**Field phenotyping gantry robot**

**Who needs it and why**
Plant research stations measure the same plots all season. On foot this is slow, tramples soil and never repeats exactly. They need a self-propelled gantry that spans a strip of plots and carries sensors over it.

**Field and storage**
- Running lanes: 1.3 m wide, centres 21.25 m apart
- Slopes to 8 %; one lane may pitch 4° against the other
- Drives along the lanes and sideways to the next strip, at 0.4 m/s or more
- Crops up to 2 m tall
- Parked height: 4.2 m at most

**Measuring**
- Sensor payload: 100 kg, on M8 threads in a 50 mm grid at least 1 m long
- Covers at least 15 m of the strip's width, crossing it within 60 s
- The face of our 540 mm tall fluorescence sensor can be set anywhere from 0.75 to 2.7 m above the soil
- Sensor electronics are kept from rain and sun

**Soil**
- Mass without payload: 5.5 t at most
- Ground pressure, averaged over the footprint: 40 kPa at most

**Operation**
- No mains in the field; 8 h of work between refills or charges, at about 5 kW
- Outdoors all season, electrics to IP44; must stand through gales when parked
- People work nearby: after touching someone while driving, it stops within 0.2 m

**Business**
- Two machines a year
- Build cost: 180,000 euros each, without sensors, with any tooling included

---

**What the lanes and the soil ask for**

The soil comes first. At 5.5 t the machine weighs 54 kN, so 40 kPa needs 1.35 m² of contact. On four tyres that is 0.34 m² each: a 0.6 m wide tyre would need a flat 0.56 m long, which means a very large wheel under an already tall machine. A rubber track 230 mm wide with 1,512 mm between its end axles gives 0.348 m² and stands low. Four make 1.39 m², or 38.8 kPa at the mass limit. I take tracks, two under each end of the bridge, on a 710 mm gauge.

For an 8 % slope I add a tenth of the weight for rolling. The heavier end unit, about 2.7 t with the loaded carriage beside it, then needs 0.18 × 2,700 × 9.81 = 4.8 kN. A 430 N m final drive turns a 14-tooth sprocket that lays down 1,008 mm a turn, so it pulls 2.7 kN, and the pair 5.4 kN. At 30 rpm that is 0.5 m/s.

Driving sideways means turning each undercarriage by 90°. A slew drive with a worm does it while the two tracks run against each other. Its ring must also take a tilting moment, because the bridge loads each unit 425 mm inboard of the steering axis.

Two rigid undercarriages would twist the bridge on uneven lanes. So the right one rocks ±5° on a 60 mm pin, and two cylinders lock it when the machine brakes or stands. The left one is fixed by two bars and holds the bridge upright.

**Twenty metres of bridge**

The bridge spans 20.4 m between its supports. I estimate 1,740 kg for it and 430 kg for carriage, lift and payload. The bending moment at the middle is 17.1 × 20.4 / 8 + 4.2 × 20.4 / 4 = 65 kN m.

A rolled I-beam 300 mm high would buckle sideways over such a span unless braced, and would dip some 43 mm as the carriage passes. Four chords of 70 × 70 × 4 mm tube, 840 mm apart in height, dip about 5 mm from chord stretch, and weigh 41 kg/m with their diagonals, against 42. If one face carried everything, its chord would see 65 / 0.84 = 77 kN on 971 mm² at a rack screw's hole, or about 80 MPa, in S355. Diagonals on all four faces resist the twist from a carriage that hangs on one side.

The bridge comes in four bolted sections. Each is 530 rack teeth long, 4,995 mm, so the rack keeps its pitch across the joints. Shims set each joint.

**Two ways to change height**

The sensor face needs 1.95 m of range. A bridge fixed high enough for 2 m crops would need a lift that drops far below it for short crops, with the sensors hanging on a long arm. I split the job instead. The bridge rises and sinks by 880 mm between the towers, and the lift adds 1,500 mm.

Rope winches could raise the bridge, but would hang it on their brakes. A Tr 50 × 8 screw has a lead angle of 3.2° and locks itself. The worst side carries (870 + 0.96 × 430) × 9.81 = 12.6 kN. At a friction of 0.15 that takes about 61 N m, and the worm gear gives 96. The nut carries the slide through a rocker plate, so only the acetal liners on the guides take side loads.

**Carriage and lift**

The carriage hangs on two V wheels and leans on two rollers. Its rails are stainless angle, welded on their toes: nearly 40 m of ground linear rail would eat into the cost aim, and would need machined seats. A belt this long would stretch, so a pinion runs in a module 3 rack at 470 mm/s. The pinion stands 1 mm out of mesh, because a welded rail waves. That costs backlash, so each axis approaches its mark from one side.

The lift, about 240 kg loaded, needs 2.35 kN from a drive rated at 3 kN. Its pinion works in a rack on the mast. Sensors bolt under a 12 mm aluminium plate with 23 × 5 threads, and a tarpaulin cover shelters the electronics.

**Power without a socket**

Eight hours at 5 kW is 40 kWh. A battery of that size weighs roughly 270 kg and costs far more than a 10 kVA diesel set of 125 kg, so cost and mass both choose the diesel. At about 0.4 l/kWh a day takes 16 l from the 40 l tank. The set stands in the left base behind a firewall, which parts it from the tank and the drive cabinet.

Track cables pass down through the slew drives' bores, where they can twist. Cables to the bridge hang in loops beside the towers. An energy chain on top of the bridge feeds the carriage, and a conduit feeds the lift.

**Made twice a year**

Two machines a year pay for no moulds or casting patterns. Frames are sawn tube and laser-cut plate, welded in jigs. Only faces that must be true are machined after welding, such as the slew drives' seats and the pivot bores. Thin tube gets rivet nuts or welded bosses for its threads. Doors are punched aluminium. Drives, tracks, rollers, slew units, screws and cabinets are bought.

**Putting it together**

The running gear goes into the welded undercarriages first, then the turrets, then the tracks. The bases follow, with hoist drives and screws. The slides are lowered over the guides before the tower tops close them. The bridge is bolted up, set down in hooks on the slides, shimmed and bolted. The carriage, lift, sensors and cables come last. The liners are halves, so they can be changed without lifting off a tower top.

**Check against the brief**

- Lanes: met; a unit is 1.17 m wide over its side bumpers, with axes 21.25 m apart.
- Slope: met by the sum above; soft soil is to be tested.
- Pitch between lanes: met with the tracks straight, 5° each way. Turned for sideways travel, the pin no longer frees this tilt, so the headland has to be even. How much tilt the bridge bears there has to be worked out, and the station asked whether its headlands keep within it.
- Speed and sideways travel: met, 0.5 m/s along the lanes, 0.4 m/s sideways, and ±90°. The undercarriages sweep a circle of 2.7 m as they turn, so that has to be done on the headland.
- Crop height: met; with the bridge raised, the lowest carriage wheel clears the soil by 2.39 m.
- Parked height: met, 3.79 m over the tower antennas, with bridge and lift lowered.
- Payload and grid: 100 kg is within the lift's rating; the grid is 1.1 m long. Met.
- Width and time: met, 17.07 m of travel, in about 45 s with the last metre beside the right tower at 100 mm/s.
- Sensor height: met, 0.635 to 3.015 m.
- Electronics cover: fitted, and closed at the back, where low sun and slanting rain would come in. The cloth there is clamped to the front of the rails, because the lift's wheels pass just behind them, and laps 40 mm inside the cover's sides. The lift's conduit and the WLAN cable pass through it in 30 mm holes, and come up to them from below, so that water drips off outside. The roof's 36 mm hole round the 30 mm antenna stem still lets rain in; it needs a sealing boot, which isn't in the model yet. Driven rain is to be tested.
- Mass: met on an estimate of 4.5 t, and still met at a cautious 4.9 t; to be weighed.
- Average ground pressure: met, 32 kPa with payload, or 35 kPa if the machine comes to 4.9 t.
- Eight hours: met.
- IP44: to be tested on the whole machine.
- Gales: eight eyes are lashed to ground anchors of 15 kN each. That these hold isn't shown: the wind's push and overturning moment have to be worked out; to be tested.
- Stopping: braking at 0.15 g takes 85 mm, and the end bumpers' foam is 250 mm deep. When it drives sideways, the ends of each base have only the side bumpers, which stand out 110 mm; the full distance with reaction time is to be tested. Braking from 0.5 m/s leaves only 25 mm of them for the reaction, so the controller holds sideways travel to 0.4 m/s, where braking takes 54 mm and leaves 56 mm; whether that covers the reaction and the part of the bumper that won't squeeze flat is to be tested. Missed at the bridge and at the front of the sensor platform, where nothing senses a touch. Before release, the stop circuit must sense people ahead of the bridge, the platform and the sensors hanging under it, both ways along the lanes, and stop the machine before it touches them; this adds mass and cost, and is to be tested over crops. Touch strips won't do, because the carriage's rollers run on the face of the lower chord, where a head would strike. Which sensors tell a person from a crop 2 m tall, and where they sit while bridge and lift change height, has still to be worked out; the model lacks this sensing.
- Cost: not costed, so the 180,000 euros are still open; parts, labour and jigs must be priced before release. Stock sections, angle rails, the diesel set and bought drives serve it.

I accept some weak spots. The bridge loads each unit outside its inner track's centre line, so that track may press about 60 kPa, well above the average. The antenna hoop ends the carriage's travel 1.6 m earlier on the left than on the right. With full payload the lift leans in by an estimated 1°, which tilts the sensors; the rack therefore runs through an 80 mm gap in the carriage plate's sill. One I don't accept yet: the end frames bend between bolts and chords at each bridge joint. The stress in these 15 mm plates and the pull on the M16 bolts must be worked out for the middle joint, where the moment is greatest, and the frames ribbed or thickened if they fall short. I also want a proof load there before the first season.

design.py (build123d, millimetres) builds the pieces and their assembly, and ends with product, the parts list, where each made piece names the folder of its shop programs. Its other words: bodies: what moves as one, the first standing still; joins: how the copies of a body hold; joints: a tree, each at 0 in the pose drawn; stops: copies that meet at the end of a range; couples: gears, screws, belts and cables; followers: pushed along until they touch; rolls: how it runs on the floor; springs: their two ends; cables: drawn only; order: each copy with the way it comes from, and how far; show: about six seconds of the product at work; along: threaded on before the wire is fixed; carries: the load of its use; yearly: how many are made in a year; spec: the ratings, loads, sizes and flows of such a product; drives: what moves each axis; tools: tool points with their payload. Part 1 of 5:

FILE: design.py
"""Field phenotyping gantry robot: a lattice bridge on two tracked towers, with a sensor carriage and lift.

x runs along the bridge, y is the driving direction, z is up. The left traction unit is the right one turned half round.
"""

from math import acos, atan2, cos, degrees, hypot, pi, radians, sin, sqrt, tan

from build123d import *


X, Y, Z = Vector(1, 0, 0), Vector(0, 1, 0), Vector(0, 0, 1)
SIDES = (-1, 1)
CLEAR = {3: 3.4, 4: 4.5, 5: 5.5, 6: 6.6, 8: 9, 10: 11, 12: 13.5, 16: 17.5, 20: 22}  # clearance holes by thread
RIVET_HOLE, RIVET_L = {5: 7, 6: 9, 8: 11}, {5: 10, 6: 12, 8: 14}


def box(w, h, wall):
    return {"type": "box", "w": w, "h": h, "wall": wall, "r": 2 * wall}


def pipe(d, wall):
    return {"type": "tube", "d": d, "wall": wall}


def angle(leg, wall):
    return {"type": "angle", "w": leg, "h": leg, "wall": wall}


def corners(a, b):
    return [(i * a, j * b) for i in SIDES for j in SIDES]


def ring(d, count, start=0):
    return [(d / 2 * cos(radians(start + 360 * k / count)), d / 2 * sin(radians(start + 360 * k / count))) for k in range(count)]


def row(count, pitch, middle=0):
    return [middle + (k - (count - 1) / 2) * pitch for k in range(count)]


# ---- Bridge: four like sections
MODULE, SECTION_TEETH = 3, 530  # a section of 5 m is a whole number of the rack's teeth long
RACK_PITCH = pi * MODULE
SECTIONS, SECTION_L, BRIDGE_W, BRIDGE_H, BRIDGE_Z = 4, SECTION_TEETH * RACK_PITCH, 880, 910, 2130
BRIDGE_END, BRIDGE_MID, BRIDGE_TOP = SECTIONS * SECTION_L / 2, BRIDGE_Z + BRIDGE_H / 2, BRIDGE_Z + BRIDGE_H
CHORD_W, FRAME_T, FRAME_GUSSET = 70, 15, 130
SPLICE_GAP, SPLICE_SHIM = 3, (135, 145)  # four shims, made to suit, set each joint to the racks' pitch and the bridge straight
WELDED_L = SECTION_L - SPLICE_GAP
CHORD, CHORD_L = box(CHORD_W, CHORD_W, 4), WELDED_L - 2 * FRAME_T
CHORD_Y, CHORD_Z = (BRIDGE_W - CHORD_W) / 2, (BRIDGE_H - CHORD_W) / 2
CLEAR_W, CLEAR_H = BRIDGE_W - 2 * CHORD_W, BRIDGE_H - 2 * CHORD_W
BAYS, DIAGONAL, DIAGONAL_RUN = 5, pipe(33.7, 2.6), 830
SIDE_DIAGONAL_L, SIDE_DIAGONAL_MITRE = hypot(DIAGONAL_RUN, CLEAR_H), degrees(atan2(DIAGONAL_RUN, CLEAR_H))
PLAN_DIAGONAL_L, PLAN_DIAGONAL_MITRE = hypot(DIAGONAL_RUN, CLEAR_W), degrees(atan2(DIAGONAL_RUN, CLEAR_W))
POST_W, POST_GUSSET, POST_T, POST_Y = 40, 150, 6, 429
SPLICE_BOLTS, SPLICE_DOWELS, DOWEL_D, DOWEL_L = corners(325, 410) + corners(390, 335), [(-395, 200), (395, 200)], 16, 32
RAIL = angle(25, 4)
RAIL_H = (RAIL["w"] + RAIL["wall"]) / sqrt(2)
TROUGH_Y, TROUGH_W, TROUGH_H, TROUGH_T, TROUGH_L = 130, 148, 75, 2, 1650
TROUGH_Z, TROUGH_XS = CHORD_Z + DIAGONAL["d"] / 2, row(3, TROUGH_L)
GLIDE_BAR = box(35, 35, 2)  # past its anchor the energy chain glides on these, over the feed cables
HOOP_X, HOOP_TOP, HOOP_LEG_L, HOOP = -8385, 3490, 480, box(30, 30, 3)
HOOP_BAR_L = BRIDGE_W + 2 * HOOP["w"]
STOP, STOP_L, STOP_HOLE, BUFFER_D, BUFFER_H, BUFFER_STUD = box(40, 60, 4), 80, 49, 40, 40, 23
FLAG_L, FLAG_W, FLAG_T = 200, 40, 8  # the carriage creeps once a limit switch sees its flag
OVERRUN = 10  # hoist and lift land on steel once they have squeezed their buffers so far

# ---- Racks and pinions
RACK_W, RACK_H, RACK_HOLE, RACK_PROUD, BACKLASH = 25, 40, 10, 12, 0.25
MESH_GAP = 1  # the pinions stand so far out of mesh, for the waves of a welded rail; each axis comes to its mark from one side
RACK_TEETH, LIFT_RACK_TEETH, RACKS, RACK_SCREWS = 212, 170, 9, 4
RACK_L, LIFT_RACK_L = RACK_TEETH * RACK_PITCH, LIFT_RACK_TEETH * RACK_PITCH
TRAVERSE_TEETH, LIFT_TEETH, PINION_HUB_D, PINION_HUB_L = 40, 25, 45, 15
TRAVERSE_R, LIFT_R = MODULE * TRAVERSE_TEETH / 2, MODULE * LIFT_TEETH / 2
SERVO_SPIGOT, SERVO_BOLTS, SERVO_SHAFT, SERVO_SHOULDER, SERVO_FLANGE_T = 80, ring(100, 4, 45), 25, 10, 10  # planetary gear with a flange of 90
KEY_W, KEY_H, KEY_L, KEYWAY_TO = 8, 7, 36, 15.8  # DIN 6885 for a shaft of 25
PINION_L = PINION_HUB_L + RACK_W
END_WASHER_D, END_WASHER_T, END_WASHER_SINK = 31, 6, 9

# ---- Traction unit, about its steering axis; +x is outboard
UNIT_X, BASE_W, BASE_L, BASE_Z, DECK_Z = 10625, 950, 2160, 620, 1440
DECK_T, FLOOR_T, WALL_T, BASE_BAR = 4, 4, 3, 80
BASE_TUBE, TOP_RAIL = box(BASE_BAR, BASE_BAR, 4), box(BASE_BAR, 100, 4)
RAIL_X, POST_END_Y, CROSS_L = (BASE_W - BASE_BAR) / 2, (BASE_L - BASE_BAR) / 2, BASE_W - 2 * BASE_BAR
SILL_Z, LINTEL_Z, FLOOR_Z = BASE_Z + BASE_BAR, DECK_Z - DECK_T - TOP_RAIL["h"], BASE_Z + BASE_BAR + FLOOR_T
CORNER_POST_L, CENTRE_POST_W, CENTRE_POST_D, CENTRE_POST_T, SLEW_CROSS_Y = LINTEL_Z - SILL_Z, 360, 60, 4, 200
DOOR_W, DOOR_H, DOOR_Y, DOOR_Z, PANEL_T = 850, 686, 585, 1018, 2
DOOR_SCREWS = corners(390, 333)
LOUVRE_L, LOUVRE_W, LOUVRE_H, LOUVRES = 300, 16, 8, [(x, y) for x in row(2, 320) for y in row(7, 32, 185)]
GRIP_L, GRIP_W, DOOR_GRIP, HANDLE_X, HANDLE_Y, HANDLE_PITCH = 110, 60, (345, -10), 350, -50, 160
GRILLE_W, GRILLE_H, GRILLE_Z, GRILLE_TAPER, GRILLE_GRIP = 550, 680, 970, (130, 190), (0, -215)
GRILLE_SLOT, GRILLE_SLOTS, GRILLE_SCREWS = (460, 24), row(7, 58, 100), [(x, y) for x in (-260, 260) for y in (-125, 320)]
STOP_BUTTON_Z, DRAIN_AT, GROMMET_D = 1380, (340, 960), 30
SIDE_BUMPER_L, SIDE_BUMPER_BOLTS, WELL_X, WELL_L = 2100, row(3, 800), 205, 2 * SLEW_CROSS_Y - BASE_BAR
EYE_X, EYE_W, EYE_T, EYE_DROP, EYE_HOLE = 350, 64, 15, 40, 28  # parked, the tracks stand straight and each eye is lashed to a ground anchor of 15 kN
COWL_AT, COWL_L, COWL_W, COWL_H, COWL_LIP = (195, -350), 520, 400, 170, 30
COWL_SCREWS = corners(180, COWL_W / 2 + 18)
VENT, VENT_H, VENT_AT = box(300, 100, 4), 80, [(COWL_AT[0], y) for y in (-480, -265)]
COWL_MOUTH = 60  # it stays below the vents' rims, so that driven rain falls short of them
BEACON_AT, BEACON_POLE_H, BEACON_SCREWS = (-145, -100), 260, ring(80, 2)
RADIO_AT, RADIO_SCREWS = (90, 950), ring(270, 2)
MODEM_AT = (250, -850)
DECK_ENTRY_AT, ENTRY_SLOT, ENTRY_SCREWS, ENTRY_HOLES = (-130, 250), (444, 30), ring(470, 2), row(22, 20)  # cable entry plates

# ---- Tower and hoist
TOWER_X, GUIDE_Y, GUIDE_W, TOWER_TOP = -425, 375, 100, 3625
GUIDE, BEAM, BEAM_L, CAP_W, CAP_T = box(GUIDE_W, GUIDE_W, 4), box(GUIDE_W, GUIDE_W, 5), 1200, 96, 12
BEAM_Z = TOWER_TOP - GUIDE_W
SHIM_T = 2  # made to suit, so that the top beam seats on both guides when its feet are down
GUIDE_L, CAP_BOLTS = BEAM_Z - SHIM_T - CAP_T - DECK_Z, [(0, -24), (0, 24)]
PAD_T, FOOT_T, STEM_PAD_T, BEAM_SLEEVE = 12, 15, 15, pipe(22, 4)
FOOT_Z = DECK_Z + PAD_T + FOOT_T
LEG, LEG_FOOT_Y, LEG_TOP_Y, LEG_FOOT_W = box(80, 80, 4), 1025, 550, 180
LEG_FOOT_AT, LEG_BOLTS = (-385, 990), [(-40, -62), (55, -62), (55, 50)]
LEG_L, LEG_MITRE = hypot(LEG_FOOT_Y - LEG_TOP_Y, BEAM_Z - FOOT_Z), degrees(atan2(LEG_FOOT_Y - LEG_TOP_Y, BEAM_Z - FOOT_Z))
STAY, STAY_FOOT_X, STAY_TOP_X, STAY_FOOT, STAY_BOLTS = box(60, 60, 4), 400, -330, (110, 180), [(0, -65), (0, 65)]
STAY_L, STAY_MITRE = hypot(STAY_FOOT_X - STAY_TOP_X, TOWER_TOP - FOOT_Z), degrees(atan2(STAY_FOOT_X - STAY_TOP_X, TOWER_TOP - FOOT_Z))
GUSSET_T, GUSSET = 6, [(0, 0), (0, -90), (55, -125), (110, -125), (70, 0)]  # from the top beam's upper edge
GAUGE_BOLTS, GAUGE_ALONG, GAUGE_SIZE = ring(80, 2), 300, (110, 30, 16)  # a strain sensor on each stay feels the tracks' side force
CAMERA_ALONG = LEG_L - 60
HOIST_DOWN, HOIST_UP, HOIST_SCREW_D, HOIST_LEAD = 455, 425, 50, 8  # Tr 50 x 8, whose 3.2 degrees of lead lock themselves
HOIST_FOOT, HOIST_BOLTS, HOIST_BOX_H, HOIST_JOURNAL = (100, 264), corners(30, 112), 135, 70
HOIST_WEB, HOIST_BORE, HOIST_KEY, HOIST_KEY_SUNK = 10, 35, (10, 8, 50), 5  # DIN 6885 for a shaft of 35
HOIST_SHOULDER_Z = DECK_Z + PAD_T + HOIST_BOX_H
SLIDE_FACE = BRIDGE_END + SPLICE_GAP / 2 - UNIT_X
COLLAR_T, COLLAR_IN, COLLAR_OUT, COLLAR_W, CHEEK_W, CHEEK_T = 20, TOWER_X - SLIDE_FACE, 95, 940, 280, 8
HOOK_T, HOOK_Y, HOOK_JAW = 15, 360, FRAME_T + SPLICE_GAP + 2  # the bridge is set down in these before it is bolted
LINER_SEAT, LINER_R, LINER_FLANGE, LINER_T, LINER_PLAY, LINER_SCREWS = 125, 15, (190, 150), 25, 2, ring(156, 2)
LINER_SLEEVE, WASHER_T, LINER_SPLIT = pipe(12, 1.5), 1.6, 0.5
LINER_FLOAT = 10  # one guide of each pair holds the slide along the bridge only, so that their spacing is free
NUT_D, NUT_L, NUT_FLANGE_D, NUT_FLANGE_T, NUT_SCREWS, NUT_PIN_D, NUT_PIN_L = 70, 75, 170, 18, ring(144, 4), 12, 45
SAFETY_NUT_D, SAFETY_NUT_L, NUT_WEAR, NUT_DOGS = 80, 30, 3, ring(66, 2)  # it runs idle under the nut and takes the load if that wears through
ROCKER_W, ROCKER_T, ROCKER_LAND, ROCKER_BORE, NUT_FLOAT = 112, 24, (8, 2), NUT_D + 0.8, 2  # the slide may tilt and shift on the nut, so that only the guides take side loads
NUT_Z, NUT_PLATE, NUT_PLATE_T = BRIDGE_Z - ROCKER_T, (280, 200), 15
LOWER_STOP_Z, UPPER_STOP_Z = BRIDGE_Z - COLLAR_T - HOIST_DOWN - OVERRUN, BRIDGE_TOP + COLLAR_T + HOIST_UP + OVERRUN
HARD_STOP_Y, HARD_STOP_W, HARD_STOP_T, TAB, TAB_T = 175, 80, 15, (50, 40), 6
LIMIT_SET_BACK = 2  # behind the steel stops: the hoist's switches see the collar 6 before it lands
BUFFER_Y = GUIDE_Y - GUIDE_W / 2 - STOP_HOLE
BEARING_BORE, BEARING_D, BEARING_W = 40, 80, 18  # 6208
STEM_D, STEM_STUD, STEM_TOP, UNC, UNC_PITCH = 30, 14, 20, 15.875, 25.4 / 11  # antenna stud 5/8-11 UNC
TOWER_STEM, HOOP_STEM, HEAD_STEM = 102, 20, 220

# ---- Undercarriage
SLEW_PLATE_T, SLEW_H, SLEW_BORE, SLEW_OUTER, SLEW_INNER = 20, 108, 130, ring(270, 8, 22.5), ring(175, 8, 22.5)
SLEW_D, SLEW_RING_D, SEAT_DEPTH, SEAT_PLAY = 314, 210, 3, 0.2
SLEW_WORM, SLEW_LEAD_AT = (195, 58), (290, 100)  # the worm's axis, beside the ring and over its foot
WELL_DRAINS = [(-135, -125), (-135, 125), (135, 125)]
SLEW_TOP = BASE_Z - SLEW_PLATE_T + SEAT_DEPTH
SLEW_Z, TURRET_T, TURRET_L = SLEW_TOP - SLEW_H, 20, 700
TURRET_Z = SLEW_Z + SEAT_DEPTH - TURRET_T
PIVOT_Z, PIVOT_D, PIVOT_PLAY, PITCH_RANGE, LUG_T, LUG_X, YOKE_X = 330, 60, 0.05, 5, 15, 108, 115
BUSH_D, BUSH_GRIP, BUSH_BORE, BUSH_FLANGE_D, BUSH_FLANGE_T = 70, 0.09, 60.15, 85, 6  # pressing closes the bore by 0.08
PIN_L, KEEPER_T, KEEPER_DEPTH, KEEPER_BOLTS = 285, 8, 8, [(-30, 50), (30, 50)]
PIN_START = YOKE_X + LUG_T + 5
GREASE_ZS, GREASE_D, GREASE_CROSS_D, GREASE_THREAD, LOCK_PLAY = row(2, 2 * LUG_X - LUG_T, PIN_START), 6.8, 4, 10, 0.5
AXLE_BEAM, AXLE_BEAM_Y, AXLE_BEAM_TOP, LOCK_BAR, LOCK_BAR_L = box(100, 100, 5), 300, 270, box(60, 30, 4), 300
LOCK_PAD, LOCK_PAD_T, LOCK_STROKE, LOCK_BOLTS, LOCK_FLANGE_T = (120, 80), 20, 27, ring(120, 2), 12  # two cylinders lock the right pivot whenever the machine brakes or stands
BUMPER_TUBE, BUMPER_ARM_X, BUMPER_Y, BUMPER_BAR_L, BUMPER_BOLTS = box(60, 60, 4), 130, 960, 440, row(2, 360)  # the bumpers steer with the tracks
BUMPER_Z, BUMPER_ARM_L = AXLE_BEAM_TOP - AXLE_BEAM["h"] / 2, BUMPER_Y - AXLE_BEAM_Y - (BUMPER_TUBE["w"] + AXLE_BEAM["w"]) / 2
BUMPER_W, BUMPER_H, BUMPER_D, BUMPER_EAR, SKID_T, SKID_Z = 960, 200, 250, 6, 4, 112
GAUGE, TRACK_W, TRACK_PITCH, TRACK_R, TRACK_BAND, TRACK_TREAD = 710, 230, 72, 150, 25, 20  # rubber track 230 x 72 x 56
TRACK_Z, SPROCKET_TEETH, TRACK_LINKS = TRACK_R + TRACK_BAND + TRACK_TREAD, 14, 21
WHEEL_BASE, SPROCKET_T, SPROCKET_TIP, HUB_D = TRACK_LINKS * TRACK_PITCH, 15, 172, 170
SPROCKET_BOLTS, DRIVE_BOLTS, DRIVE_SPIGOT = ring(212, 6), ring(190, 6, 30), 160
SIDE_T, SIDE_GAP, SIDE_TOP, SIDE_BOTTOM, SIDE_END, TRACK_ROOF_T = 8, 152, 95, -115, 540, 6
INNER_T = 20  # the inner plate alone carries the final drive
AXLE_BEAM_L = GAUGE - SIDE_GAP - 2 * INNER_T
ROLLER_R, ROLLER_YS, ROLLER_SHAFT_L = 65, row(5, 230), 150  # a shim takes up the rest of the welded gap
ROLLER_Z = ROLLER_R - TRACK_R
BULKHEAD_Y, BULKHEAD_T, BULKHEAD_LOW, FORK_Y, FORK_H, FORK_PLAY = 155, 20, -45, 570, 90, 2
RECOIL, TAKE_UP, SLIDE_BLOCK, TENSION_ROD_L = 25, 20, (50, 30, 20), 530  # the idler gives way to a stone; two nuts on the rod set the track's slack
SPRING_D, SPRING_WIRE, SPRING_COILS, SPRING_FREE, SPRING_L = 80, 15, 19, 472, FORK_Y - BULKHEAD_Y - BULKHEAD_T  # it holds over twice the track's rated pull through the whole take-up
SPRING_GUIDE = pipe(42.4, 4)
IDLER_SHAFT_L = SIDE_GAP - 2 * (SIDE_T + FORK_PLAY)

# ---- Electrics in the bases
CABINET_W, CABINET_H, CABINET_D, CABINET_T, CABINET_AT = 600, 500, 220, 2, (-100, 580)
CABINET_FEET, CABINET_EAR, CABINET_ENTRY_Z = [(x, z) for x in (-330, 330) for z in (50, 170)], 4, 150
MOUNTING_W, MOUNTING_H, MOUNTING_T, MOUNTING_Z, MOUNTING_STUDS = 550, 450, 4, 14, corners(255, 205)
MODULE_Z, BAY_XS, BAY_SCREW_Y = MOUNTING_Z + MOUNTING_T, row(5, 105), 135
FILTER_CUT, FILTER_W, FILTER_Y, FILTER_Z, FAN_D = 124, 148.5, 160, 120, 58
FIREWALL_Y = -CENTRE_POST_W / 2  # it walls the engine off from the tank and the drive cabinet
FIREWALL_WAYS = {"power": (250, 1238), "key": (250, 1128), "stop": (330, 1320), "earth": (170, 820), "feed": (230, 740), "return": (280, 775)}
GENERATOR_AT, GENERATOR_BOLTS, TANK_AT, TANK_BOLTS = (-120, -490), corners(245, 200), (-260, 620), ring(590, 2, 90)
RADIATOR_AT, RADIATOR_BOLTS, BATTERY_AT, BATTERY_BOLTS = (0, -985), ring(540, 2), (290, -470), ring(250, 2, 90)
EXHAUST, EXHAUST_AT, EXHAUST_L, LAGGING_ZS = pipe(40, 1.5), (-270, -650), 700, (15, 670)
FILLER_AT, FILLER_TOP, FILLER_THREAD = (-260, 780), 1560, (60, 20)
DECK_COLLAR, DECK_COLLAR_H, BOOT_D = pipe(114.3, 3.6), 40, 70  # the lagged exhaust and the filler neck each leave through a collar and a boot
EXHAUST_FLANGE, EXHAUST_FLANGE_T, EXHAUST_GASKET_T, EXHAUST_BOLTS = (96, 60), 6, 1, ring(70, 2, 90)
SWITCH_HOLE, MAIN_SWITCH_X, KEY_SWITCH_X = 22.5, 220, 110  # IEC 60947-5-1, 22 mm; from the middle of the post
BASE_EARTH, SLIDE_EARTH, CARRIAGE_EARTH, LUG_REACH, EARTH_LUG_T = (135, -125), (10, -200), (235, 370), 25, 1.5

# ---- Carriage, from its middle and the top of the bridge
TRAVERSE_AT = (-105, RACK_PROUD - MODULE + TRAVERSE_R + MESH_GAP)
CARRIAGE_X, TRAVERSE_FROM, TRAVERSE_TO = -35 * RACK_PITCH - TRAVERSE_AT[0], -7735, 9330
WHEEL_D, WHEEL_W, WHEEL_R, WHEEL_OFF, WHEEL_X = 150, 44, 62, 78, 495  # WHEEL_R: to the point of the V
KEEPER_PLAY, LIFT_PLAY = 2, 1  # the carriage hangs on its upper wheels and leans on two side rollers; the lower wheels only keep it on
SIDE_ROLLER_D, SIDE_ROLLER_W, SIDE_ROLLER_XS, ROLLER_BAR, ROLLER_BAR_T = 60, 40, row(2, 430), (500, 48), 20
WHEEL_SHOULDER, WHEEL_BORE, WHEEL_RELIEF, WHEEL_SEAT = 8, 72, (3, 2), BEARING_D - 0.02  # seats N7, for bearings with C3 play
AXLE_D, AXLE_STEP, AXLE_COLLAR, AXLE_FLATS, AXLE_FLAT_ZS = 60, 3, 48, 55, (20, 36)
AXLE_FOOT_HOLE, AXLE_END_HOLE = (30, 38), (17, 22)  # depths of thread and drill
AXLE_SEAT = WHEEL_OFF - WHEEL_SHOULDER / 2 - BEARING_W
AXLE_L = WHEEL_OFF + WHEEL_SHOULDER / 2 + BEARING_W + 0.2
TOP_WHEEL_Z = RAIL_H + WHEEL_R
LOW_WHEEL_Z = -BRIDGE_H - TOP_WHEEL_Z - KEEPER_PLAY
PLATE_T, PLATE_W, PLATE_ARM, PLATE_BOTTOM, PLATE_SHOULDER, PLATE_CROWN = 12, 790, 560, -1050, 490, 615
PLATE_BACK = -CHORD_Y - WHEEL_OFF
PLATE_FRONT = PLATE_BACK - PLATE_T
WINDOW_W, WINDOW_TOP, WINDOW_SILL = 620, -130, -BRIDGE_H - 5
RIB_T, RIB_D, RIB_L = 10, 80, 1500
MOUNT_W, MOUNT_LOW, MOUNT_HIGH, MOUNT_WEB, MOUNT_POCKET = 200, 50, 85, 20, 136
MOUNT_D = -PLATE_BACK - BRIDGE_W / 2 + SERVO_SHOULDER + PINION_HUB_L
MOUNT_BOLTS = [(x, y) for x in (-85, 85) for y in (-32, 68)]
HOOD_TOP, HOOD_TIP, HOOD_HEEL, HOOD_D, HOOD_T, HOOD_SCREWS = 460, (595, 215), (440, 160), 420, 3, [(x, 432) for x in row(3, 300)]
AMPLIFIER_AT, AMPLIFIER_SCREWS = [(-100, 305), (100, 305)], ring(160, 2, 90)
LIMIT_D, LIMIT_L, TRAVERSE_LIMITS = 18, 62, [(s * 535, CHORD_W / 2 - BRIDGE_H) for s in SIDES]
ARM, ARM_AT, ARM_L = box(40, 40, 4), (-330, 175), 690
CHAIN_W, CHAIN_T, CHAIN_R, CHAIN_BEND_X, CHAIN_ANCHOR_X, CHAIN_SCREWS = 140, 36, 125, -5480, -250, row(2, 104)
CHAIN_ROOM, BRACKET_L, BRACKET_FLOOR, CONDUIT_AT, TRUNK_YS = 68, 60, 10, (-415, 300), row(3, 24, 260)

# ---- Lift and sensor platform, in the same frame
LIFT_DOWN, LIFT_UP = 360, 1140
UPRIGHT, UPRIGHT_X, UPRIGHT_BOTTOM, UPRIGHT_TOP = box(50, 60, 4), 350, -1140, 675
UPRIGHT_L, LIFT_Y = UPRIGHT_TOP - UPRIGHT_BOTTOM, PLATE_FRONT - WHEEL_OFF
LIFT_FACE = LIFT_Y - UPRIGHT["h"] / 2
LIFT_WHEEL_X, LIFT_WHEEL_ZS = UPRIGHT_X - UPRIGHT["w"] / 2 - RAIL_H - WHEEL_R - LIFT_PLAY / 2, (40, 280)  # on the steel stops the rails still run 25 past them
LIFT_LIMITS = [(UPRIGHT_X, UPRIGHT_BOTTOM + LIFT_UP - 140), (UPRIGHT_X, UPRIGHT_TOP - LIFT_DOWN + 25)]  # the lift creeps to its stop once the upright has left one
LIFT_LIMIT_GAPS = 6, 4  # the upright leans toward the lower switch and away from the upper
TOP_BAR, TOP_BAR_L = box(40, 40, 3), 2 * UPRIGHT_X + UPRIGHT["w"]
MAST, MAST_BOTTOM, MAST_TOP, MAST_BOLT_XS, LIFT_RACK_X = box(100, 70, 4), -1140, 540, row(2, 60), 19
MAST_L, MAST_BACK = MAST_TOP - MAST_BOTTOM, LIFT_FACE + MAST["h"]
RACK_WAY_X, RACK_WAY_W, RACK_WAY_D, RACK_WAY_R = LIFT_RACK_X + RACK_H / 2, 80, 15, 10  # the loaded lift leans in, so its rack runs through a gap in the sill
LIFT_AT = (LIFT_RACK_X + RACK_H - MODULE + LIFT_R + MESH_GAP, MAST_TOP - 43.5 * RACK_PITCH)
LIFT_STOP, LIFT_STOP_X, LIFT_STOP_Z, LIFT_STOP_L, LIFT_STOP_PITCH = angle(100, 12), -108, 98, 100, 50
LIFT_STOP_HOLE, LIFT_STOP_DROP, MAST_LUG, MAST_LUG_L = 70, 32, box(40, 40, 4), 105
HEAD_W, HEAD_FRONT, HEAD_TOP, HEAD_BOTTOM = 1320, -1600, -10, -760
HEAD_TUBE = box(40, 60, 2.5)
HEAD_BAR, HEAD_BAR_H = HEAD_TUBE["w"], HEAD_TUBE["h"]
RAIL_SLEEVE, WELD_BOSS_D, WELD_BOSS_L = pipe(18, 3.5), 20, 16
HEAD_SIDE_L, JOIST_L = LIFT_FACE - HEAD_FRONT - 2 * HEAD_BAR, HEAD_W - 2 * HEAD_BAR
BOW, BOW_R, BOW_FLAT, ROOF_SLOPE, BOW_XS = pipe(25, 2), 50, 65, 18, row(3, (HEAD_W - HEAD_BAR) / 2)
BOW_RUN, BOW_DROP = LIFT_FACE - HEAD_BAR - HEAD_FRONT - BOW["d"] / 2, HEAD_TOP - HEAD_BOTTOM - HEAD_BAR_H - BOW["d"] / 2
CLOTH_T, STRIP_W, STRIP_T, STRIP_SCREWS = 1, 30, 3, row(4, 400)
HEM_SCREWS, EDGE_L, EDGE_T = row(3, 420, 460), 900, 3  # a safety edge holds the hem along each side of the platform
BACK_STRIP_L, BACK_STRIP_X, BACK_SCREWS, BACK_LAP = 560, 330, row(2, 400), 40  # short strips clamp the back cloth on both sides of the mast's bolts
BACK_SCREW_XS = [s * BACK_STRIP_X + x for s in SIDES for x in BACK_SCREWS]
BACK_WAYS = [(-600, -560), (414, -334)]  # for the lift's conduit and the WLAN cable, which come up from below, so that water drips off outside
DUCT, DUCT_L, DUCT_Z, DUCT_SCREWS = box(40, 40, 2), 540, 45, (60, 480)
TRAY_Y, TRAY_W, TRAY_D, TRAY_T, TRAY_BOLTS = -1125, 1220, 490, 12, corners(500, 225)
GRID = [(x, y) for x in row(23, 50) for y in row(5, 50)]  # M8 on a 50 grid
POST_L, HANGING_POST_AT, STANDING_POST_AT = 500, (590, 0), (-50, 170)  # slotted profile 40 x 40
HANGER_AT, HANGER_W, HANGER_D, HANGER_LIP, HANGER_H, HANGER_T, SENSOR_BOLTS = (50, -50), 180, 160, 50, 278, 4, corners(50, 50)
FLUOROMETER_H, POD_AT, COMPUTER_AT, COMPUTER_SCREWS = 540, (350, 0), (-400, -50), ring(300, 2)
WLAN_X, TRAY_SLOT_AT = -175, (250, 160)

# ---- Trigger board and its box
BOARD_L, BOARD_W, BOARD_T, BOARD_HOLES = 100, 70, 1.6, corners(45, 30)
CASE_AT, CASE_L, CASE_W, CASE_H, CASE_T, BOSS_H = (-100, 0), 160, 110, 50, 3, 8
CASE_EARS, LID_SCREWS, GLAND_YS, GLAND_Z = ring(200, 2, 90), corners(73, 48), row(2, 36), 19
LID_RIM, LID_RECESS, LID_GASKET_T, LID_PAD_D = 1, 1, 1.5, 6


# ======== Features that many pieces share. Those that return nothing work on the BuildPart that is open.

UP = (Align.CENTER, Align.CENTER, Align.MIN)


def outline(points, radius=0):
    """A polygon, with its corners rounded."""
    with BuildSketch() as sketch:
        add(Face(Wire.make_polygon(points)))
        if radius:
            fillet(sketch.vertices(), radius)
    return sketch.sketch


def oblong(w, h, radius=0, at=(0, 0)):
    return outline([(at[0] + i * w / 2, at[1] + j * h / 2) for i, j in ((-1, -1), (1, -1), (1, 1), (-1, 1))], radius)


def mirrored(half):
    """The points of a right half, then those of the left."""
    return half + [(-x, y) for x, y in reversed(half) if x]


def prism(sketch, z0, z1, plane=Plane.XY, mode=Mode.ADD):
    """A sketch on a plane, from one height over that plane to another."""
    extrude([face.moved(plane.offset(z0).location) for face in sketch.faces()], z1 - z0, dir=plane.z_dir, mode=mode)


def cut(sketch, z0, z1, plane=Plane.XY):
    prism(sketch, z0, z1, plane, Mode.SUBTRACT)


def rounds(points, d, z0, z1, plane=Plane.XY, mode=Mode.ADD):
    with Locations(plane):
        with Locations(*[(x, y, min(z0, z1)) for x, y in points]):
            Cylinder(d / 2, abs(z1 - z0), align=UP, mode=mode)


def holes(points, d, z0, z1, plane=Plane.XY):
    rounds(points, d, z0, z1, plane, Mode.SUBTRACT)


def rivet_holes(points, thread, z0, z1, plane=Plane.XY):
    holes(points, RIVET_HOLE[thread], z0, z1, plane)


def turned(profile, mode=Mode.ADD):
    """A profile of (radius, z), revolved about z."""
    revolve(outline(profile).face().moved(Plane.XZ.location), Axis.Z, mode=mode)


def hexagon(flats):
    return outline(ring(flats / cos(pi / 6), 6))


def sawn(section, length, mitre=0):
    """A length of stock along z. A mitre leans both ends alike, about y."""
    with BuildSketch() as shape:
        if section["type"] == "tube":
            Circle(section["d"] / 2)
            Circle(section["d"] / 2 - section["wall"], mode=Mode.SUBTRACT)
        elif section["type"] == "box":
            w, h, wall, r = (section[k] for k in ("w", "h", "wall", "r"))
            RectangleRounded(w, h, r)
            RectangleRounded(w - 2 * wall, h - 2 * wall, r - wall, mode=Mode.SUBTRACT)
        else:
            Rectangle(section["w"], section["wall"], align=Align.MIN)
            Rectangle(section["wall"], section["h"], align=Align.MIN)
    spare = 100 if mitre else 0
    prism(shape.sketch, -spare, length + spare)
    if mitre:
        lean = (-sin(radians(mitre)), 0, cos(radians(mitre)))
        split(bisect_by=Plane((0, 0, 0), z_dir=lean), keep=Keep.TOP)
        split(bisect_by=Plane((0, 0, length), z_dir=lean), keep=Keep.BOTTOM)


def folded(points, thickness, radius, side):
    """The section of a bent sheet: points run along the outside of its bends, and the metal lies to the left (1) or right (-1) of them."""
    points = [Vector(p) for p in points]
    ways = [(b - a).normalized() for a, b in zip(points, points[1:])]
    across = [Z.cross(way) * side * thickness for way in ways]
    other = [points[0] + across[0]]
    other += [p + (a + b) / (1 + u.dot(v)) for p, a, b, u, v in zip(points[1:], across, across[1:], ways, ways[1:])]
    other += [points[-1] + across[-1]]
    with BuildSketch() as sketch:
        with BuildLine():
            Polyline(*points, *reversed(other), close=True)
        make_face()
        for p, q, u, v in zip(points[1:], other[1:], ways, ways[1:]):
            inner, outer = (q, p) if u.cross(v).Z * side > 0 else (p, q)
            fillet(sketch.vertices().sort_by_distance(inner)[0], radius)
            fillet(sketch.vertices().sort_by_distance(outer)[0], radius + thickness)
    return sketch.sketch


def gear(teeth):
    """Involute teeth of 20 degrees, one of them on +x."""
    pitch = MODULE * teeth / 2
    base, root, tip = pitch * cos(radians(20)), pitch - 1.25 * MODULE, pitch + MODULE
    roll = lambda r: tan(acos(base / r)) - acos(base / r)
    half = lambda r: (RACK_PITCH / 2 - BACKLASH) / (2 * pitch) + roll(pitch) - roll(max(r, base))
    spot = lambda r, a: (r * cos(a), r * sin(a))
    low = max(root, base)
    radii = [low + (tip - low) * k / 5 for k in range(6)]
    with BuildSketch() as sketch:
        with BuildLine():
            for k in range(teeth):
                a, step = 2 * pi * k / teeth, 2 * pi / teeth
                for s in SIDES:
                    Spline(*[spot(r, a + s * half(r)) for r in radii])
                    if low > root:
                        Line(spot(root, a + s * half(root)), spot(low, a + s * half(low)))
                ThreePointArc(spot(tip, a - half(tip)), spot(tip, a), spot(tip, a + half(tip)))
                ThreePointArc(spot(root, a + half(root)), spot(root, a + step / 2), spot(root, a + step - half(root)))
        make_face()
    return sketch.sketch


def slot(length, width, at=(0, 0), turn=0):
    with BuildSketch() as sketch:
        with Locations(at):
            SlotOverall(length, width, rotation=turn)
    return sketch.sketch


def shifted(points, by):
    return [(x + by[0], y + by[1]) for x, y in points]


ACROSS_X = Plane((0, 0, 0), x_dir=Y, z_dir=X)  # points are (y, z), heights run along +x
ACROSS_Y = Plane((0, 0, 0), x_dir=X, z_dir=-Y)  # points are (x, z), heights run along -y
MIDDLE = [(0, 0)]


# ======== Bridge


def make_chord():
    with BuildPart() as p:
        sawn(CHORD, CHORD_L)
    return p.part


RACK_HOLE_XS, RACK_HOLE_Z = row(RACK_SCREWS * SECTION_TEETH // RACK_TEETH, RACK_L / RACK_SCREWS), BRIDGE_H / 2 + RACK_PROUD - RACK_H + RACK_HOLE


def make_rack_chord():
    with BuildPart() as p:
        sawn(CHORD, CHORD_L)
        rivet_holes([(RACK_HOLE_Z - CHORD_Z, CHORD_L / 2 + x) for x in RACK_HOLE_XS], 8, -CHORD_W / 2, 0, ACROSS_X)
    return p.part


def make_side_diagonal():
    with BuildPart() as p:
        sawn(DIAGONAL, SIDE_DIAGONAL_L, SIDE_DIAGONAL_MITRE)
    return p.part


def make_plan_diagonal():
    with BuildPart() as p:
        sawn(DIAGONAL, PLAN_DIAGONAL_L, PLAN_DIAGONAL_MITRE)
    return p.part


def make_end_frame():
    with BuildPart() as p:
        prism(oblong(BRIDGE_W, BRIDGE_H, CHORD["r"]), 0, FRAME_T)
        w, h = CLEAR_W / 2, CLEAR_H / 2
        cut(outline(mirrored([(w - FRAME_GUSSET, -h), (w, FRAME_GUSSET - h), (w, h - FRAME_GUSSET), (w - FRAME_GUSSET, h)]), 20), 0, FRAME_T)
        cut(oblong(620, 40, 6, (0, TROUGH_Z + 20)), 0, FRAME_T)  # the energy chain and the trunk cables pass here
        holes(SPLICE_BOLTS, CLEAR[16], 0, FRAME_T)
        holes(SPLICE_DOWELS, DOWEL_D, 0, FRAME_T)
    return p.part


def make_splice_shim():
    """Its origin is the corner of the end frames that it lies between."""
    with BuildPart() as p:
        w, h = SPLICE_SHIM
        prism(oblong(w, h, CHORD["r"], (-w / 2, -h / 2)), -SPLICE_GAP / 2, SPLICE_GAP / 2)
        holes([(y - BRIDGE_W / 2, z - BRIDGE_H / 2) for y, z in SPLICE_BOLTS if min(y, z) > 0], CLEAR[16], -SPLICE_GAP, SPLICE_GAP)
    return p.part


def make_post_plate():
    with BuildPart() as p:
        h, toe = CLEAR_H / 2, POST_W + POST_GUSSET
        edge = [(toe, h), (toe, h - 6), (POST_W, h - POST_GUSSET), (POST_W, POST_GUSSET - h), (toe, 6 - h), (toe, -h)]
        prism(outline([(0, -h), (0, h), *edge]), -POST_T / 2, POST_T / 2)
    return p.part


def make_rail():
    with BuildPart() as p:
        sawn(RAIL, WELDED_L)
    return p.part


def make_trough():
    with BuildPart() as p:
        w = TROUGH_W / 2
        prism(folded([(-w, TROUGH_H), (-w, 0), (w, 0), (w, TROUGH_H)], TROUGH_T, TROUGH_T, 1), -TROUGH_L / 2, TROUGH_L / 2, ACROSS_X)
        holes([(x, 0) for x in row(4, 450)], 12, 0, TROUGH_T)  # drains
        holes([(CHAIN_ANCHOR_X + SECTION_L / 2 - TROUGH_XS[-1], y) for y in CHAIN_SCREWS], CLEAR[6], 0, TROUGH_T)
    return p.part


def make_glide_bar():
    with BuildPart() as p:
        sawn(GLIDE_BAR, TROUGH_L - 2)
    return p.part


def make_hoop_leg():
    with BuildPart() as p:
        sawn(HOOP, HOOP_LEG_L)
    return p.part


def make_hoop_bar():
    with BuildPart() as p:
        sawn(HOOP, HOOP_BAR_L)
        holes([(0, HOOP_BAR_L / 2)], 12, 0, HOOP["h"], ACROSS_Y)  # the pad's tap runs out here
    return p.part


def make_antenna_pad():
    with BuildPart() as p:
        prism(oblong(40, 100, 6), 0, STEM_PAD_T)
        holes(MIDDLE, 10, 0, STEM_PAD_T)
    return p.part


def stem_profile(length):
    """M10 below and 5/8-11 UNC above, each with its relief."""
    r, top = STEM_D / 2, length + STEM_TOP
    return [(0, -STEM_STUD), (4, -STEM_STUD), (5, 1 - STEM_STUD), (5, -3), (3.9, -3), (3.9, 0), (r - 1, 0), (r, 1), (r, length - 1), (r - 1, length),
            (6.3, length), (6.3, length + 4), (UNC / 2, length + 4), (UNC / 2, top - 1.5), (UNC / 2 - 1.5, top), (0, top)]


def antenna_stem(length):
    with BuildPart() as p:
        turned(stem_profile(length))
    return p.part


def make_tower_stem():
    return antenna_stem(TOWER_STEM)


def make_hoop_stem():
    return antenna_stem(HOOP_STEM)


def make_head_stem():
    return antenna_stem(HEAD_STEM)


def make_stop_post():
    with BuildPart() as p:
        sawn(STOP, STOP_L)
        rivet_holes([(0, STOP_HOLE)], 8, 0, STOP["w"], ACROSS_X)
    return p.part


def make_limit_flag():
    with BuildPart() as p:
        prism(oblong(FLAG_L, FLAG_W, 4), 0, FLAG_T)
    return p.part


# ======== Hoist slide and tower


def make_slide_collar():
    with BuildPart() as p:
        prism(oblong(COLLAR_IN + COLLAR_OUT, COLLAR_W, 10, ((COLLAR_OUT - COLLAR_IN) / 2, 0)), 0, COLLAR_T)
        for s in SIDES:
            cut(oblong(LINER_SEAT, LINER_SEAT, LINER_R, (0, s * GUIDE_Y)), 0, COLLAR_T)
            holes(shifted(LINER_SCREWS, (0, s * GUIDE_Y)), 8, 0, COLLAR_T)
        cut(oblong(ROCKER_W + 2 * NUT_FLOAT, ROCKER_W + 2 * NUT_FLOAT, 8), 0, COLLAR_T)
        holes(NUT_SCREWS, CLEAR[NUT_PIN_D], 0, COLLAR_T)
        holes([SLIDE_EARTH], 8, 0, COLLAR_T)
    return p.part


def make_nut_plate():
    """It closes the lower collar's pocket. Rocker and shoulder screws seat on its one face, so that the nut keeps its play."""
    with BuildPart() as p:
        prism(oblong(*NUT_PLATE, 10, (COLLAR_OUT - 5 - NUT_PLATE[0] / 2, 0)), 0, NUT_PLATE_T)
        holes(MIDDLE, NUT_D + 3 * NUT_FLOAT, 0, NUT_PLATE_T)
        holes(NUT_SCREWS, 10, 0, NUT_PLATE_T)
    return p.part


def make_rocker_plate():
    """A gimbal between nut and slide: its two narrow lands cross."""
    with BuildPart() as p:
        wide, high = ROCKER_LAND
        prism(oblong(ROCKER_W, ROCKER_W, 8), high, ROCKER_T - high)
        prism(oblong(wide, ROCKER_W), 0, high)
        prism(oblong(ROCKER_W, wide), ROCKER_T - high, ROCKER_T)
        holes(MIDDLE, ROCKER_BORE, 0, ROCKER_T)
    return p.part


def make_bridge_hook():
    """Its origin is the lower collar's upper edge. The slope leads the bridge's end frame in."""
    with BuildPart() as p:
        jaw, low = -HOOK_JAW, -COLLAR_T - 30
        prism(outline([(70, -COLLAR_T), (0, -COLLAR_T), (0, 0), (jaw, 0), (jaw, 15), (jaw - 12, 40), (jaw - 25, 40), (jaw - 25, low), (70, low)]), -HOOK_T / 2, HOOK_T / 2)
    return p.part


def hard_stop(height):
    with BuildPart() as p:
        prism(oblong(HARD_STOP_W, height, 0, (0, height / 2)), -HARD_STOP_T / 2, HARD_STOP_T / 2)
    return p.part


def make_lower_stop():
    return hard_stop(LOWER_STOP_Z - DECK_Z)


def make_upper_stop():
    return hard_stop(BEAM_Z - UPPER_STOP_Z)


def make_switch_tab():
    with BuildPart() as p:
        prism(oblong(*TAB), 0, TAB_T)
        holes(MIDDLE, LIMIT_D, 0, TAB_T)
    return p.part


def make_slide_cheek():
    with BuildPart() as p:
        prism(oblong(CHEEK_W, BRIDGE_H), -CHEEK_T / 2, CHEEK_T / 2)
    return p.part


def liner(play):
    """Two of these surround a guide, so that they can be changed in place. The play is that in the driving direction."""
    with BuildPart() as p:
        prism(oblong(*LINER_FLANGE, LINER_R), 0, LINER_T)
        prism(oblong(LINER_SEAT - 0.4, LINER_SEAT - 0.4, LINER_R), -COLLAR_T, 0)
        cut(oblong(GUIDE_W + LINER_PLAY, GUIDE_W + play, GUIDE["r"] + LINER_PLAY / 2), -COLLAR_T, LINER_T)
        holes(LINER_SCREWS, LINER_SLEEVE["d"] + 0.5, 0, LINER_T)
        split(bisect_by=Plane.YZ.offset(LINER_SPLIT))
    return p.part


def make_guide_liner():
    return liner(LINER_PLAY)


def make_floating_liner():
    return liner(LINER_FLOAT)


def make_liner_sleeve():
    """It takes the screw's load, under which acetal would creep."""
    with BuildPart() as p:
        sawn(LINER_SLEEVE, LINER_T)
    return p.part


def make_guide():
    with BuildPart() as p:
        sawn(GUIDE, GUIDE_L)
    return p.part


def make_guide_cap():
    with BuildPart() as p:
        prism(oblong(CAP_W, CAP_W, 6), 0, CAP_T)
        holes(CAP_BOLTS, 12, 0, CAP_T)
    return p.part


def make_cap_shim():
    with BuildPart() as p:
        prism(oblong(CAP_W, CAP_W, 6), 0, SHIM_T)
        holes(CAP_BOLTS, CLEAR[12], 0, SHIM_T)
    return p.part


def make_top_beam():
    with BuildPart() as p:
        sawn(BEAM, BEAM_L)
        half, middle = GUIDE_W / 2, BEAM_L / 2
        holes([(x, middle + s * GUIDE_Y + y) for s in SIDES for x, y in CAP_BOLTS], BEAM_SLEEVE["d"], -half, half, ACROSS_Y)
        rivet_holes([(0, middle + s * BUFFER_Y) for s in SIDES], 8, -half, 0, ACROSS_Y)
        holes([(0, middle)], 12, 0, half, ACROSS_Y)  # the head plate's tap runs out here
    return p.part


def make_beam_sleeve():
    with BuildPart() as p:
        sawn(BEAM_SLEEVE, GUIDE_W)
    return p.part


def make_beam_cap():
    with BuildPart() as p:
        prism(oblong(CAP_W, CAP_W, 8), 0, DECK_T)
    return p.part


def make_tower_head_plate():
    with BuildPart() as p:
        prism(oblong(195, 90, 10, (50, 0)), 0, STEM_PAD_T)
        holes(MIDDLE, 10, 0, STEM_PAD_T)
    return p.part


def make_tower_leg():
    with BuildPart() as p:
        sawn(LEG, LEG_L, LEG_MITRE)
        rivet_holes([(0, CAMERA_ALONG)], 8, -LEG["w"] / 2, 0, ACROSS_X)
    return p.part


def make_tower_stay():
    with BuildPart() as p:
        sawn(STAY, STAY_L, STAY_MITRE)
        holes([(0, GAUGE_ALONG + z) for z, _ in GAUGE_BOLTS], WELD_BOSS_D, 0, STAY["w"], ACROSS_X)
    return p.part


def make_stay_gusset():
    """Two of these lead the stay's force straight into the top beam."""
    with BuildPart() as p:
        prism(outline(GUSSET), -GUSSET_T / 2, GUSSET_T / 2)
    return p.part


def bolting_plate(size, bolts, d, t):
    with BuildPart() as p:
        prism(oblong(*size, 10), -t / 2, t / 2)
        holes(bolts, d, -t / 2, t / 2)
    return p.part


def make_leg_foot():
    return bolting_plate((LEG_FOOT_W, LEG_FOOT_W), LEG_BOLTS, CLEAR[12], FOOT_T)


def make_leg_pad():
    return bolting_plate((LEG_FOOT_W, LEG_FOOT_W), LEG_BOLTS, 12, PAD_T)


def make_stay_foot():
    return bolting_plate(STAY_FOOT, STAY_BOLTS, CLEAR[12], FOOT_T)


def make_stay_pad():
    return bolting_plate(STAY_FOOT, STAY_BOLTS, 12, PAD_T)


def make_hoist_pad():
    return bolting_plate(HOIST_FOOT, HOIST_BOLTS, 12, PAD_T)


# ======== Base


def base_rail(section, screw_y):
    """A long rail, with two doors screwed to its +x face."""
    with BuildPart() as p:
        sawn(section, BASE_L)
        rivet_holes([(screw_y, BASE_L / 2 + s * DOOR_Y + x) for s in SIDES for x, y in DOOR_SCREWS if y > 0], 6, 0, BASE_BAR / 2, ACROSS_X)
    return p.part


def make_bottom_rail():
    with BuildPart() as p:
        add(base_rail(BASE_TUBE, DOOR_Z + DOOR_SCREWS[0][1] - (SILL_Z - BASE_BAR / 2)))
        rivet_holes([(0, BASE_L / 2 + y) for y in SIDE_BUMPER_BOLTS], 8, 0, BASE_BAR / 2, ACROSS_Y)
    return p.part


def make_top_rail():
    return base_rail(TOP_RAIL, DOOR_Z + DOOR_SCREWS[1][1] - (LINTEL_Z + TOP_RAIL["h"] / 2))


def make_cross_member():
    with BuildPart() as p:
        sawn(BASE_TUBE, CROSS_L)
    return p.part


def make_well_member():
    """Two of these close the frame round the slew plate."""
    with BuildPart() as p:
        sawn(BASE_TUBE, WELL_L)
    return p.part


def make_lashing_eye():
    with BuildPart() as p:
        prism(oblong(EYE_W, EYE_DROP, 0, (0, -EYE_DROP / 2)), -EYE_T / 2, EYE_T / 2)
        rounds([(0, -EYE_DROP)], EYE_W, -EYE_T / 2, EYE_T / 2)
        holes([(0, -EYE_DROP)], EYE_HOLE, -EYE_T, EYE_T)
    return p.part


def make_corner_post():
    with BuildPart() as p:
        sawn(BASE_TUBE, CORNER_POST_L)
    return p.part


def make_centre_post():
    with BuildPart() as p:
        w = CENTRE_POST_W / 2
        prism(folded([(-w, CENTRE_POST_D), (-w, 0), (w, 0), (w, CENTRE_POST_D)], CENTRE_POST_T, CENTRE_POST_T, 1), -CORNER_POST_L / 2, CORNER_POST_L / 2, ACROSS_X)
    return p.part


def make_switch_post():
    with BuildPart() as p:
        add(make_centre_post())
        holes([(MAIN_SWITCH_X, 0), (KEY_SWITCH_X, 0)], SWITCH_HOLE, 0, CENTRE_POST_T)
    return p.part


def cabinet_feet(side):
    return [(CABINET_AT[0] + z, side * CABINET_AT[1] + x) for x, z in CABINET_FEET]


POWER_PLANT = (("Generator", GENERATOR_AT, GENERATOR_BOLTS, -X), ("Fuel tank", TANK_AT, TANK_BOLTS, -X), ("Starter battery", BATTERY_AT, BATTERY_BOLTS, X))
PLANT_BOLTS = shifted(RADIATOR_BOLTS, RADIATOR_AT) + [hole for _, spot, bolts, _ in POWER_PLANT for hole in shifted(bolts, spot)]
DECK_SCREWS = shifted(COWL_SCREWS, COWL_AT) + shifted(BEACON_SCREWS, BEACON_AT) + shifted(RADIO_SCREWS, RADIO_AT)
TOWER_BOLTS = [(LEG_FOOT_AT[0] + x, s * (LEG_FOOT_AT[1] + y)) for s in SIDES for x, y in LEG_BOLTS] + shifted(STAY_BOLTS, (STAY_FOOT_X, 0))


def make_floor():
    with BuildPart() as p:
        prism(oblong(CROSS_L - 4, BASE_L - 20, 6), 0, FLOOR_T)
        cut(oblong(WELL_L, WELL_L - 10, 20), 0, FLOOR_T)  # over the slew drive's bolts
        rivet_holes(cabinet_feet(1) + cabinet_feet(-1) + PLANT_BOLTS, 8, 0, FLOOR_T)
        holes(corners(*DRAIN_AT) + [SLEW_LEAD_AT], GROMMET_D, 0, FLOOR_T)  # drains, and ways for cables
    return p.part


def make_firewall():
    """Its origin is the middle of its foot."""
    with BuildPart() as p:
        w, rail, lintel = BASE_W / 2 - 10, CROSS_L / 2 - 1, LINTEL_Z - FLOOR_Z - 1
        prism(outline(mirrored([(w, 0), (w, lintel), (rail, lintel), (rail, DECK_Z - DECK_T - FLOOR_Z)])), 0, WALL_T)
        holes(shifted(FIREWALL_WAYS.values(), (0, -FLOOR_Z)), GROMMET_D, 0, WALL_T)
    return p.part


def make_slew_plate():
    with BuildPart() as p:
        prism(oblong(460, 2 * SLEW_CROSS_Y + 50, 20), 0, SLEW_PLATE_T)
        holes(MIDDLE, SLEW_BORE, 0, SLEW_PLATE_T)
        holes(MIDDLE, SLEW_D + SEAT_PLAY, 0, SEAT_DEPTH)
        holes(SLEW_OUTER, CLEAR[16], 0, SLEW_PLATE_T)
        holes([BASE_EARTH], 8, 0, SLEW_PLATE_T)
        holes(WELL_DRAINS, CLEAR[6], 0, SLEW_PLATE_T)
    return p.part

def deck_plate(ways, d):
    with BuildPart() as p:
        prism(oblong(BASE_W, BASE_L + 2 * WALL_T, 4), 0, DECK_T)
        for spot in VENT_AT:  # cooling air comes in under the cowl
            cut(oblong(VENT["w"] - 2 * VENT["wall"], VENT["h"] - 2 * VENT["wall"], VENT["wall"], spot), 0, DECK_T)
        cut(oblong(*ENTRY_SLOT, 6, DECK_ENTRY_AT), 0, DECK_T)
        rivet_holes(shifted(ENTRY_SCREWS, DECK_ENTRY_AT), 5, 0, DECK_T)
        rivet_holes(DECK_SCREWS, 6, 0, DECK_T)
        holes(TOWER_BOLTS + shifted(HOIST_BOLTS, (TOWER_X, 0)), CLEAR[12], 0, DECK_T)  # under the pads, for tap and bolt to run out
        holes([BEACON_AT, RADIO_AT], GROMMET_D, 0, DECK_T)
        holes(ways, d, 0, DECK_T)
    return p.part


def make_deck():
    return deck_plate([MODEM_AT], 16.5)


def make_engine_deck():
    return deck_plate([EXHAUST_AT, FILLER_AT], DECK_COLLAR["d"] - 2 * DECK_COLLAR["wall"])


def make_vent_collar():
    with BuildPart() as p:
        sawn(VENT, VENT_H)
    return p.part


def make_deck_collar():
    with BuildPart() as p:
        sawn(DECK_COLLAR, DECK_COLLAR_H)
    return p.part


def make_end_wall():
    """Its origin lies behind the middle of the grille."""
    with BuildPart() as p:
        top, bottom = DECK_Z - DECK_T - GRILLE_Z, BASE_Z - GRILLE_Z
        prism(oblong(BASE_W, top - bottom, 0, (0, (top + bottom) / 2)), 0, WALL_T)
        cut(outline(mirrored([(130, -262), (240, -110), (240, 300)]), 20), 0, WALL_T)
        rivet_holes(GRILLE_SCREWS, 6, 0, WALL_T)
        holes([(0, STOP_BUTTON_Z - GRILLE_Z)], SWITCH_HOLE, 0, WALL_T)
    return p.part


def louvre(x, y, z):
    """The hood of a louvre, open toward -y."""
    l, w = LOUVRE_L / 2, LOUVRE_W / 2
    a, b, c, d = (x - l, y - w, z), (x + l, y - w, z), (x + l, y + w, z), (x - l, y + w, z)
    e, f = (x - l + LOUVRE_H, y - w, z + LOUVRE_H), (x + l - LOUVRE_H, y - w, z + LOUVRE_H)
    return Solid(Shell([Face(Wire.make_polygon(face)) for face in ((a, d, c, b), (a, b, f, e), (b, c, f), (c, d, e, f), (d, a, e))]))


def door(hand):
    """The grip lies toward hand, the handle away from it."""
    with BuildPart() as p:
        prism(oblong(DOOR_W, DOOR_H), 0, PANEL_T)
        add([louvre(x, y, PANEL_T) for x, y in LOUVRES])
        add([louvre(x, y, 0) for x, y in LOUVRES], mode=Mode.SUBTRACT)
        cut(oblong(GRIP_W, GRIP_L, 0, (hand * DOOR_GRIP[0], DOOR_GRIP[1])), 0, PANEL_T)
        holes(DOOR_SCREWS + [(-hand * HANDLE_X, y) for y in row(2, HANDLE_PITCH, HANDLE_Y)], CLEAR[6], 0, PANEL_T)
    return p.part


def make_left_door():
    return door(-1)


def make_right_door():
    return door(1)


def make_grille():
    with BuildPart() as p:
        w, h = GRILLE_W / 2, GRILLE_H / 2
        prism(outline(mirrored([(w - GRILLE_TAPER[0], -h), (w, GRILLE_TAPER[1] - h), (w, h)]), 25), 0, PANEL_T)
        for y in GRILLE_SLOTS:
            cut(slot(*GRILLE_SLOT, (0, y)), 0, PANEL_T)
        cut(oblong(GRIP_L, GRIP_W, 0, GRILLE_GRIP), 0, PANEL_T)
        holes(GRILLE_SCREWS, CLEAR[6], 0, PANEL_T)
    return p.part


def make_air_cowl():
    with BuildPart() as p:
        w, t = COWL_W / 2, PANEL_T
        hat = [(-w - COWL_LIP, t), (-w, t), (-w, COWL_H), (w, COWL_H), (w, t), (w + COWL_LIP, t)]
        prism(folded(hat, t, t, -1), -COWL_L / 2, COWL_L / 2, ACROSS_X)
        holes(COWL_SCREWS, CLEAR[6], 0, t)
    return p.part


def make_cowl_end():
    with BuildPart() as p:
        top = COWL_H - PANEL_T
        prism(oblong(COWL_W - 2 * PANEL_T, top - COWL_MOUTH, PANEL_T, (0, (top + COWL_MOUTH) / 2)), -PANEL_T / 2, PANEL_T / 2)
    return p.part


def make_mounting_plate():
    with BuildPart() as p:
        prism(oblong(MOUNTING_W, MOUNTING_H, 8), 0, MOUNTING_T)
        holes([(x, s * BAY_SCREW_Y) for x in BAY_XS for s in SIDES], 4, 0, MOUNTING_T)
        holes(MOUNTING_STUDS, CLEAR[8], 0, MOUNTING_T)
    return p.part


def exhaust_ring(t, bore):
    with BuildPart() as p:
        prism(slot(*EXHAUST_FLANGE, turn=90), 0, t)
        holes(MIDDLE, bore, 0, t)
        holes(EXHAUST_BOLTS, CLEAR[8], 0, t)
    return p.part


def make_exhaust_flange():
    return exhaust_ring(EXHAUST_FLANGE_T, EXHAUST["d"] - 2 * EXHAUST["wall"])


def bent_tube(section, points, radius):
    """It starts along +x."""
    with BuildPart() as p:
        with BuildLine() as path:
            FilletPolyline(*points, radius=radius)
        with BuildSketch(Plane.YZ):
            Circle(section["d"] / 2)
            Circle(section["d"] / 2 - section["wall"], mode=Mode.SUBTRACT)
        sweep(path=path.line)
    return p.part


def make_exhaust_pipe():
    """It blows upward over head height, on the side away from the switches."""
    with BuildPart() as p:
        sawn(EXHAUST, EXHAUST_L)
    return p.part


# ======== Turret and undercarriage


def make_turret_plate():
    with BuildPart() as p:
        prism(oblong(2 * (YOKE_X + LUG_T + 20), TURRET_L + 20, 20), 0, TURRET_T)
        holes(MIDDLE, SLEW_BORE, 0, TURRET_T)
        holes(MIDDLE, SLEW_RING_D + SEAT_PLAY, TURRET_T - SEAT_DEPTH, TURRET_T)
        holes(SLEW_INNER, CLEAR[16], 0, TURRET_T)
        holes([hole for s in SIDES for hole in shifted(LOCK_BOLTS, (0, s * AXLE_BEAM_Y))], 12, 0, TURRET_T)
    return p.part


def make_turret_cheek():
    """Its lower edge meets the axle beams at the ends of the pitch range."""
    with BuildPart() as p:
        top, stop = TURRET_Z - PIVOT_Z, AXLE_BEAM_TOP + LOCK_BAR["h"] + LOCK_PLAY - PIVOT_Z
        prism(outline(mirrored([(70, -65), (230, stop), (TURRET_L / 2, stop), (TURRET_L / 2, top)])), 0, LUG_T)
        holes(MIDDLE, PIVOT_D, 0, LUG_T)
        holes(KEEPER_BOLTS, 10, 0, LUG_T)
    return p.part


def make_pivot_lug():
    with BuildPart() as p:
        w, top = AXLE_BEAM_Y - AXLE_BEAM["w"] / 2, AXLE_BEAM_TOP - PIVOT_Z - AXLE_BEAM["r"]
        prism(outline(mirrored([(w, top - 80), (w, top), (60, 65)])), 0, LUG_T)
        holes(MIDDLE, BUSH_D, 0, LUG_T)
    return p.part


def make_pivot_bush():
    with BuildPart() as p:
        bore, r, flange = BUSH_BORE / 2, (BUSH_D + BUSH_GRIP) / 2, BUSH_FLANGE_D / 2
        turned([(bore, -LUG_T), (r - 0.5, -LUG_T), (r, 0.5 - LUG_T), (r, 0), (flange, 0), (flange, BUSH_FLANGE_T), (bore + 0.5, BUSH_FLANGE_T), (bore, BUSH_FLANGE_T - 0.5)])
    return p.part


KEEPER_AT = PIN_START + YOKE_X + LUG_T
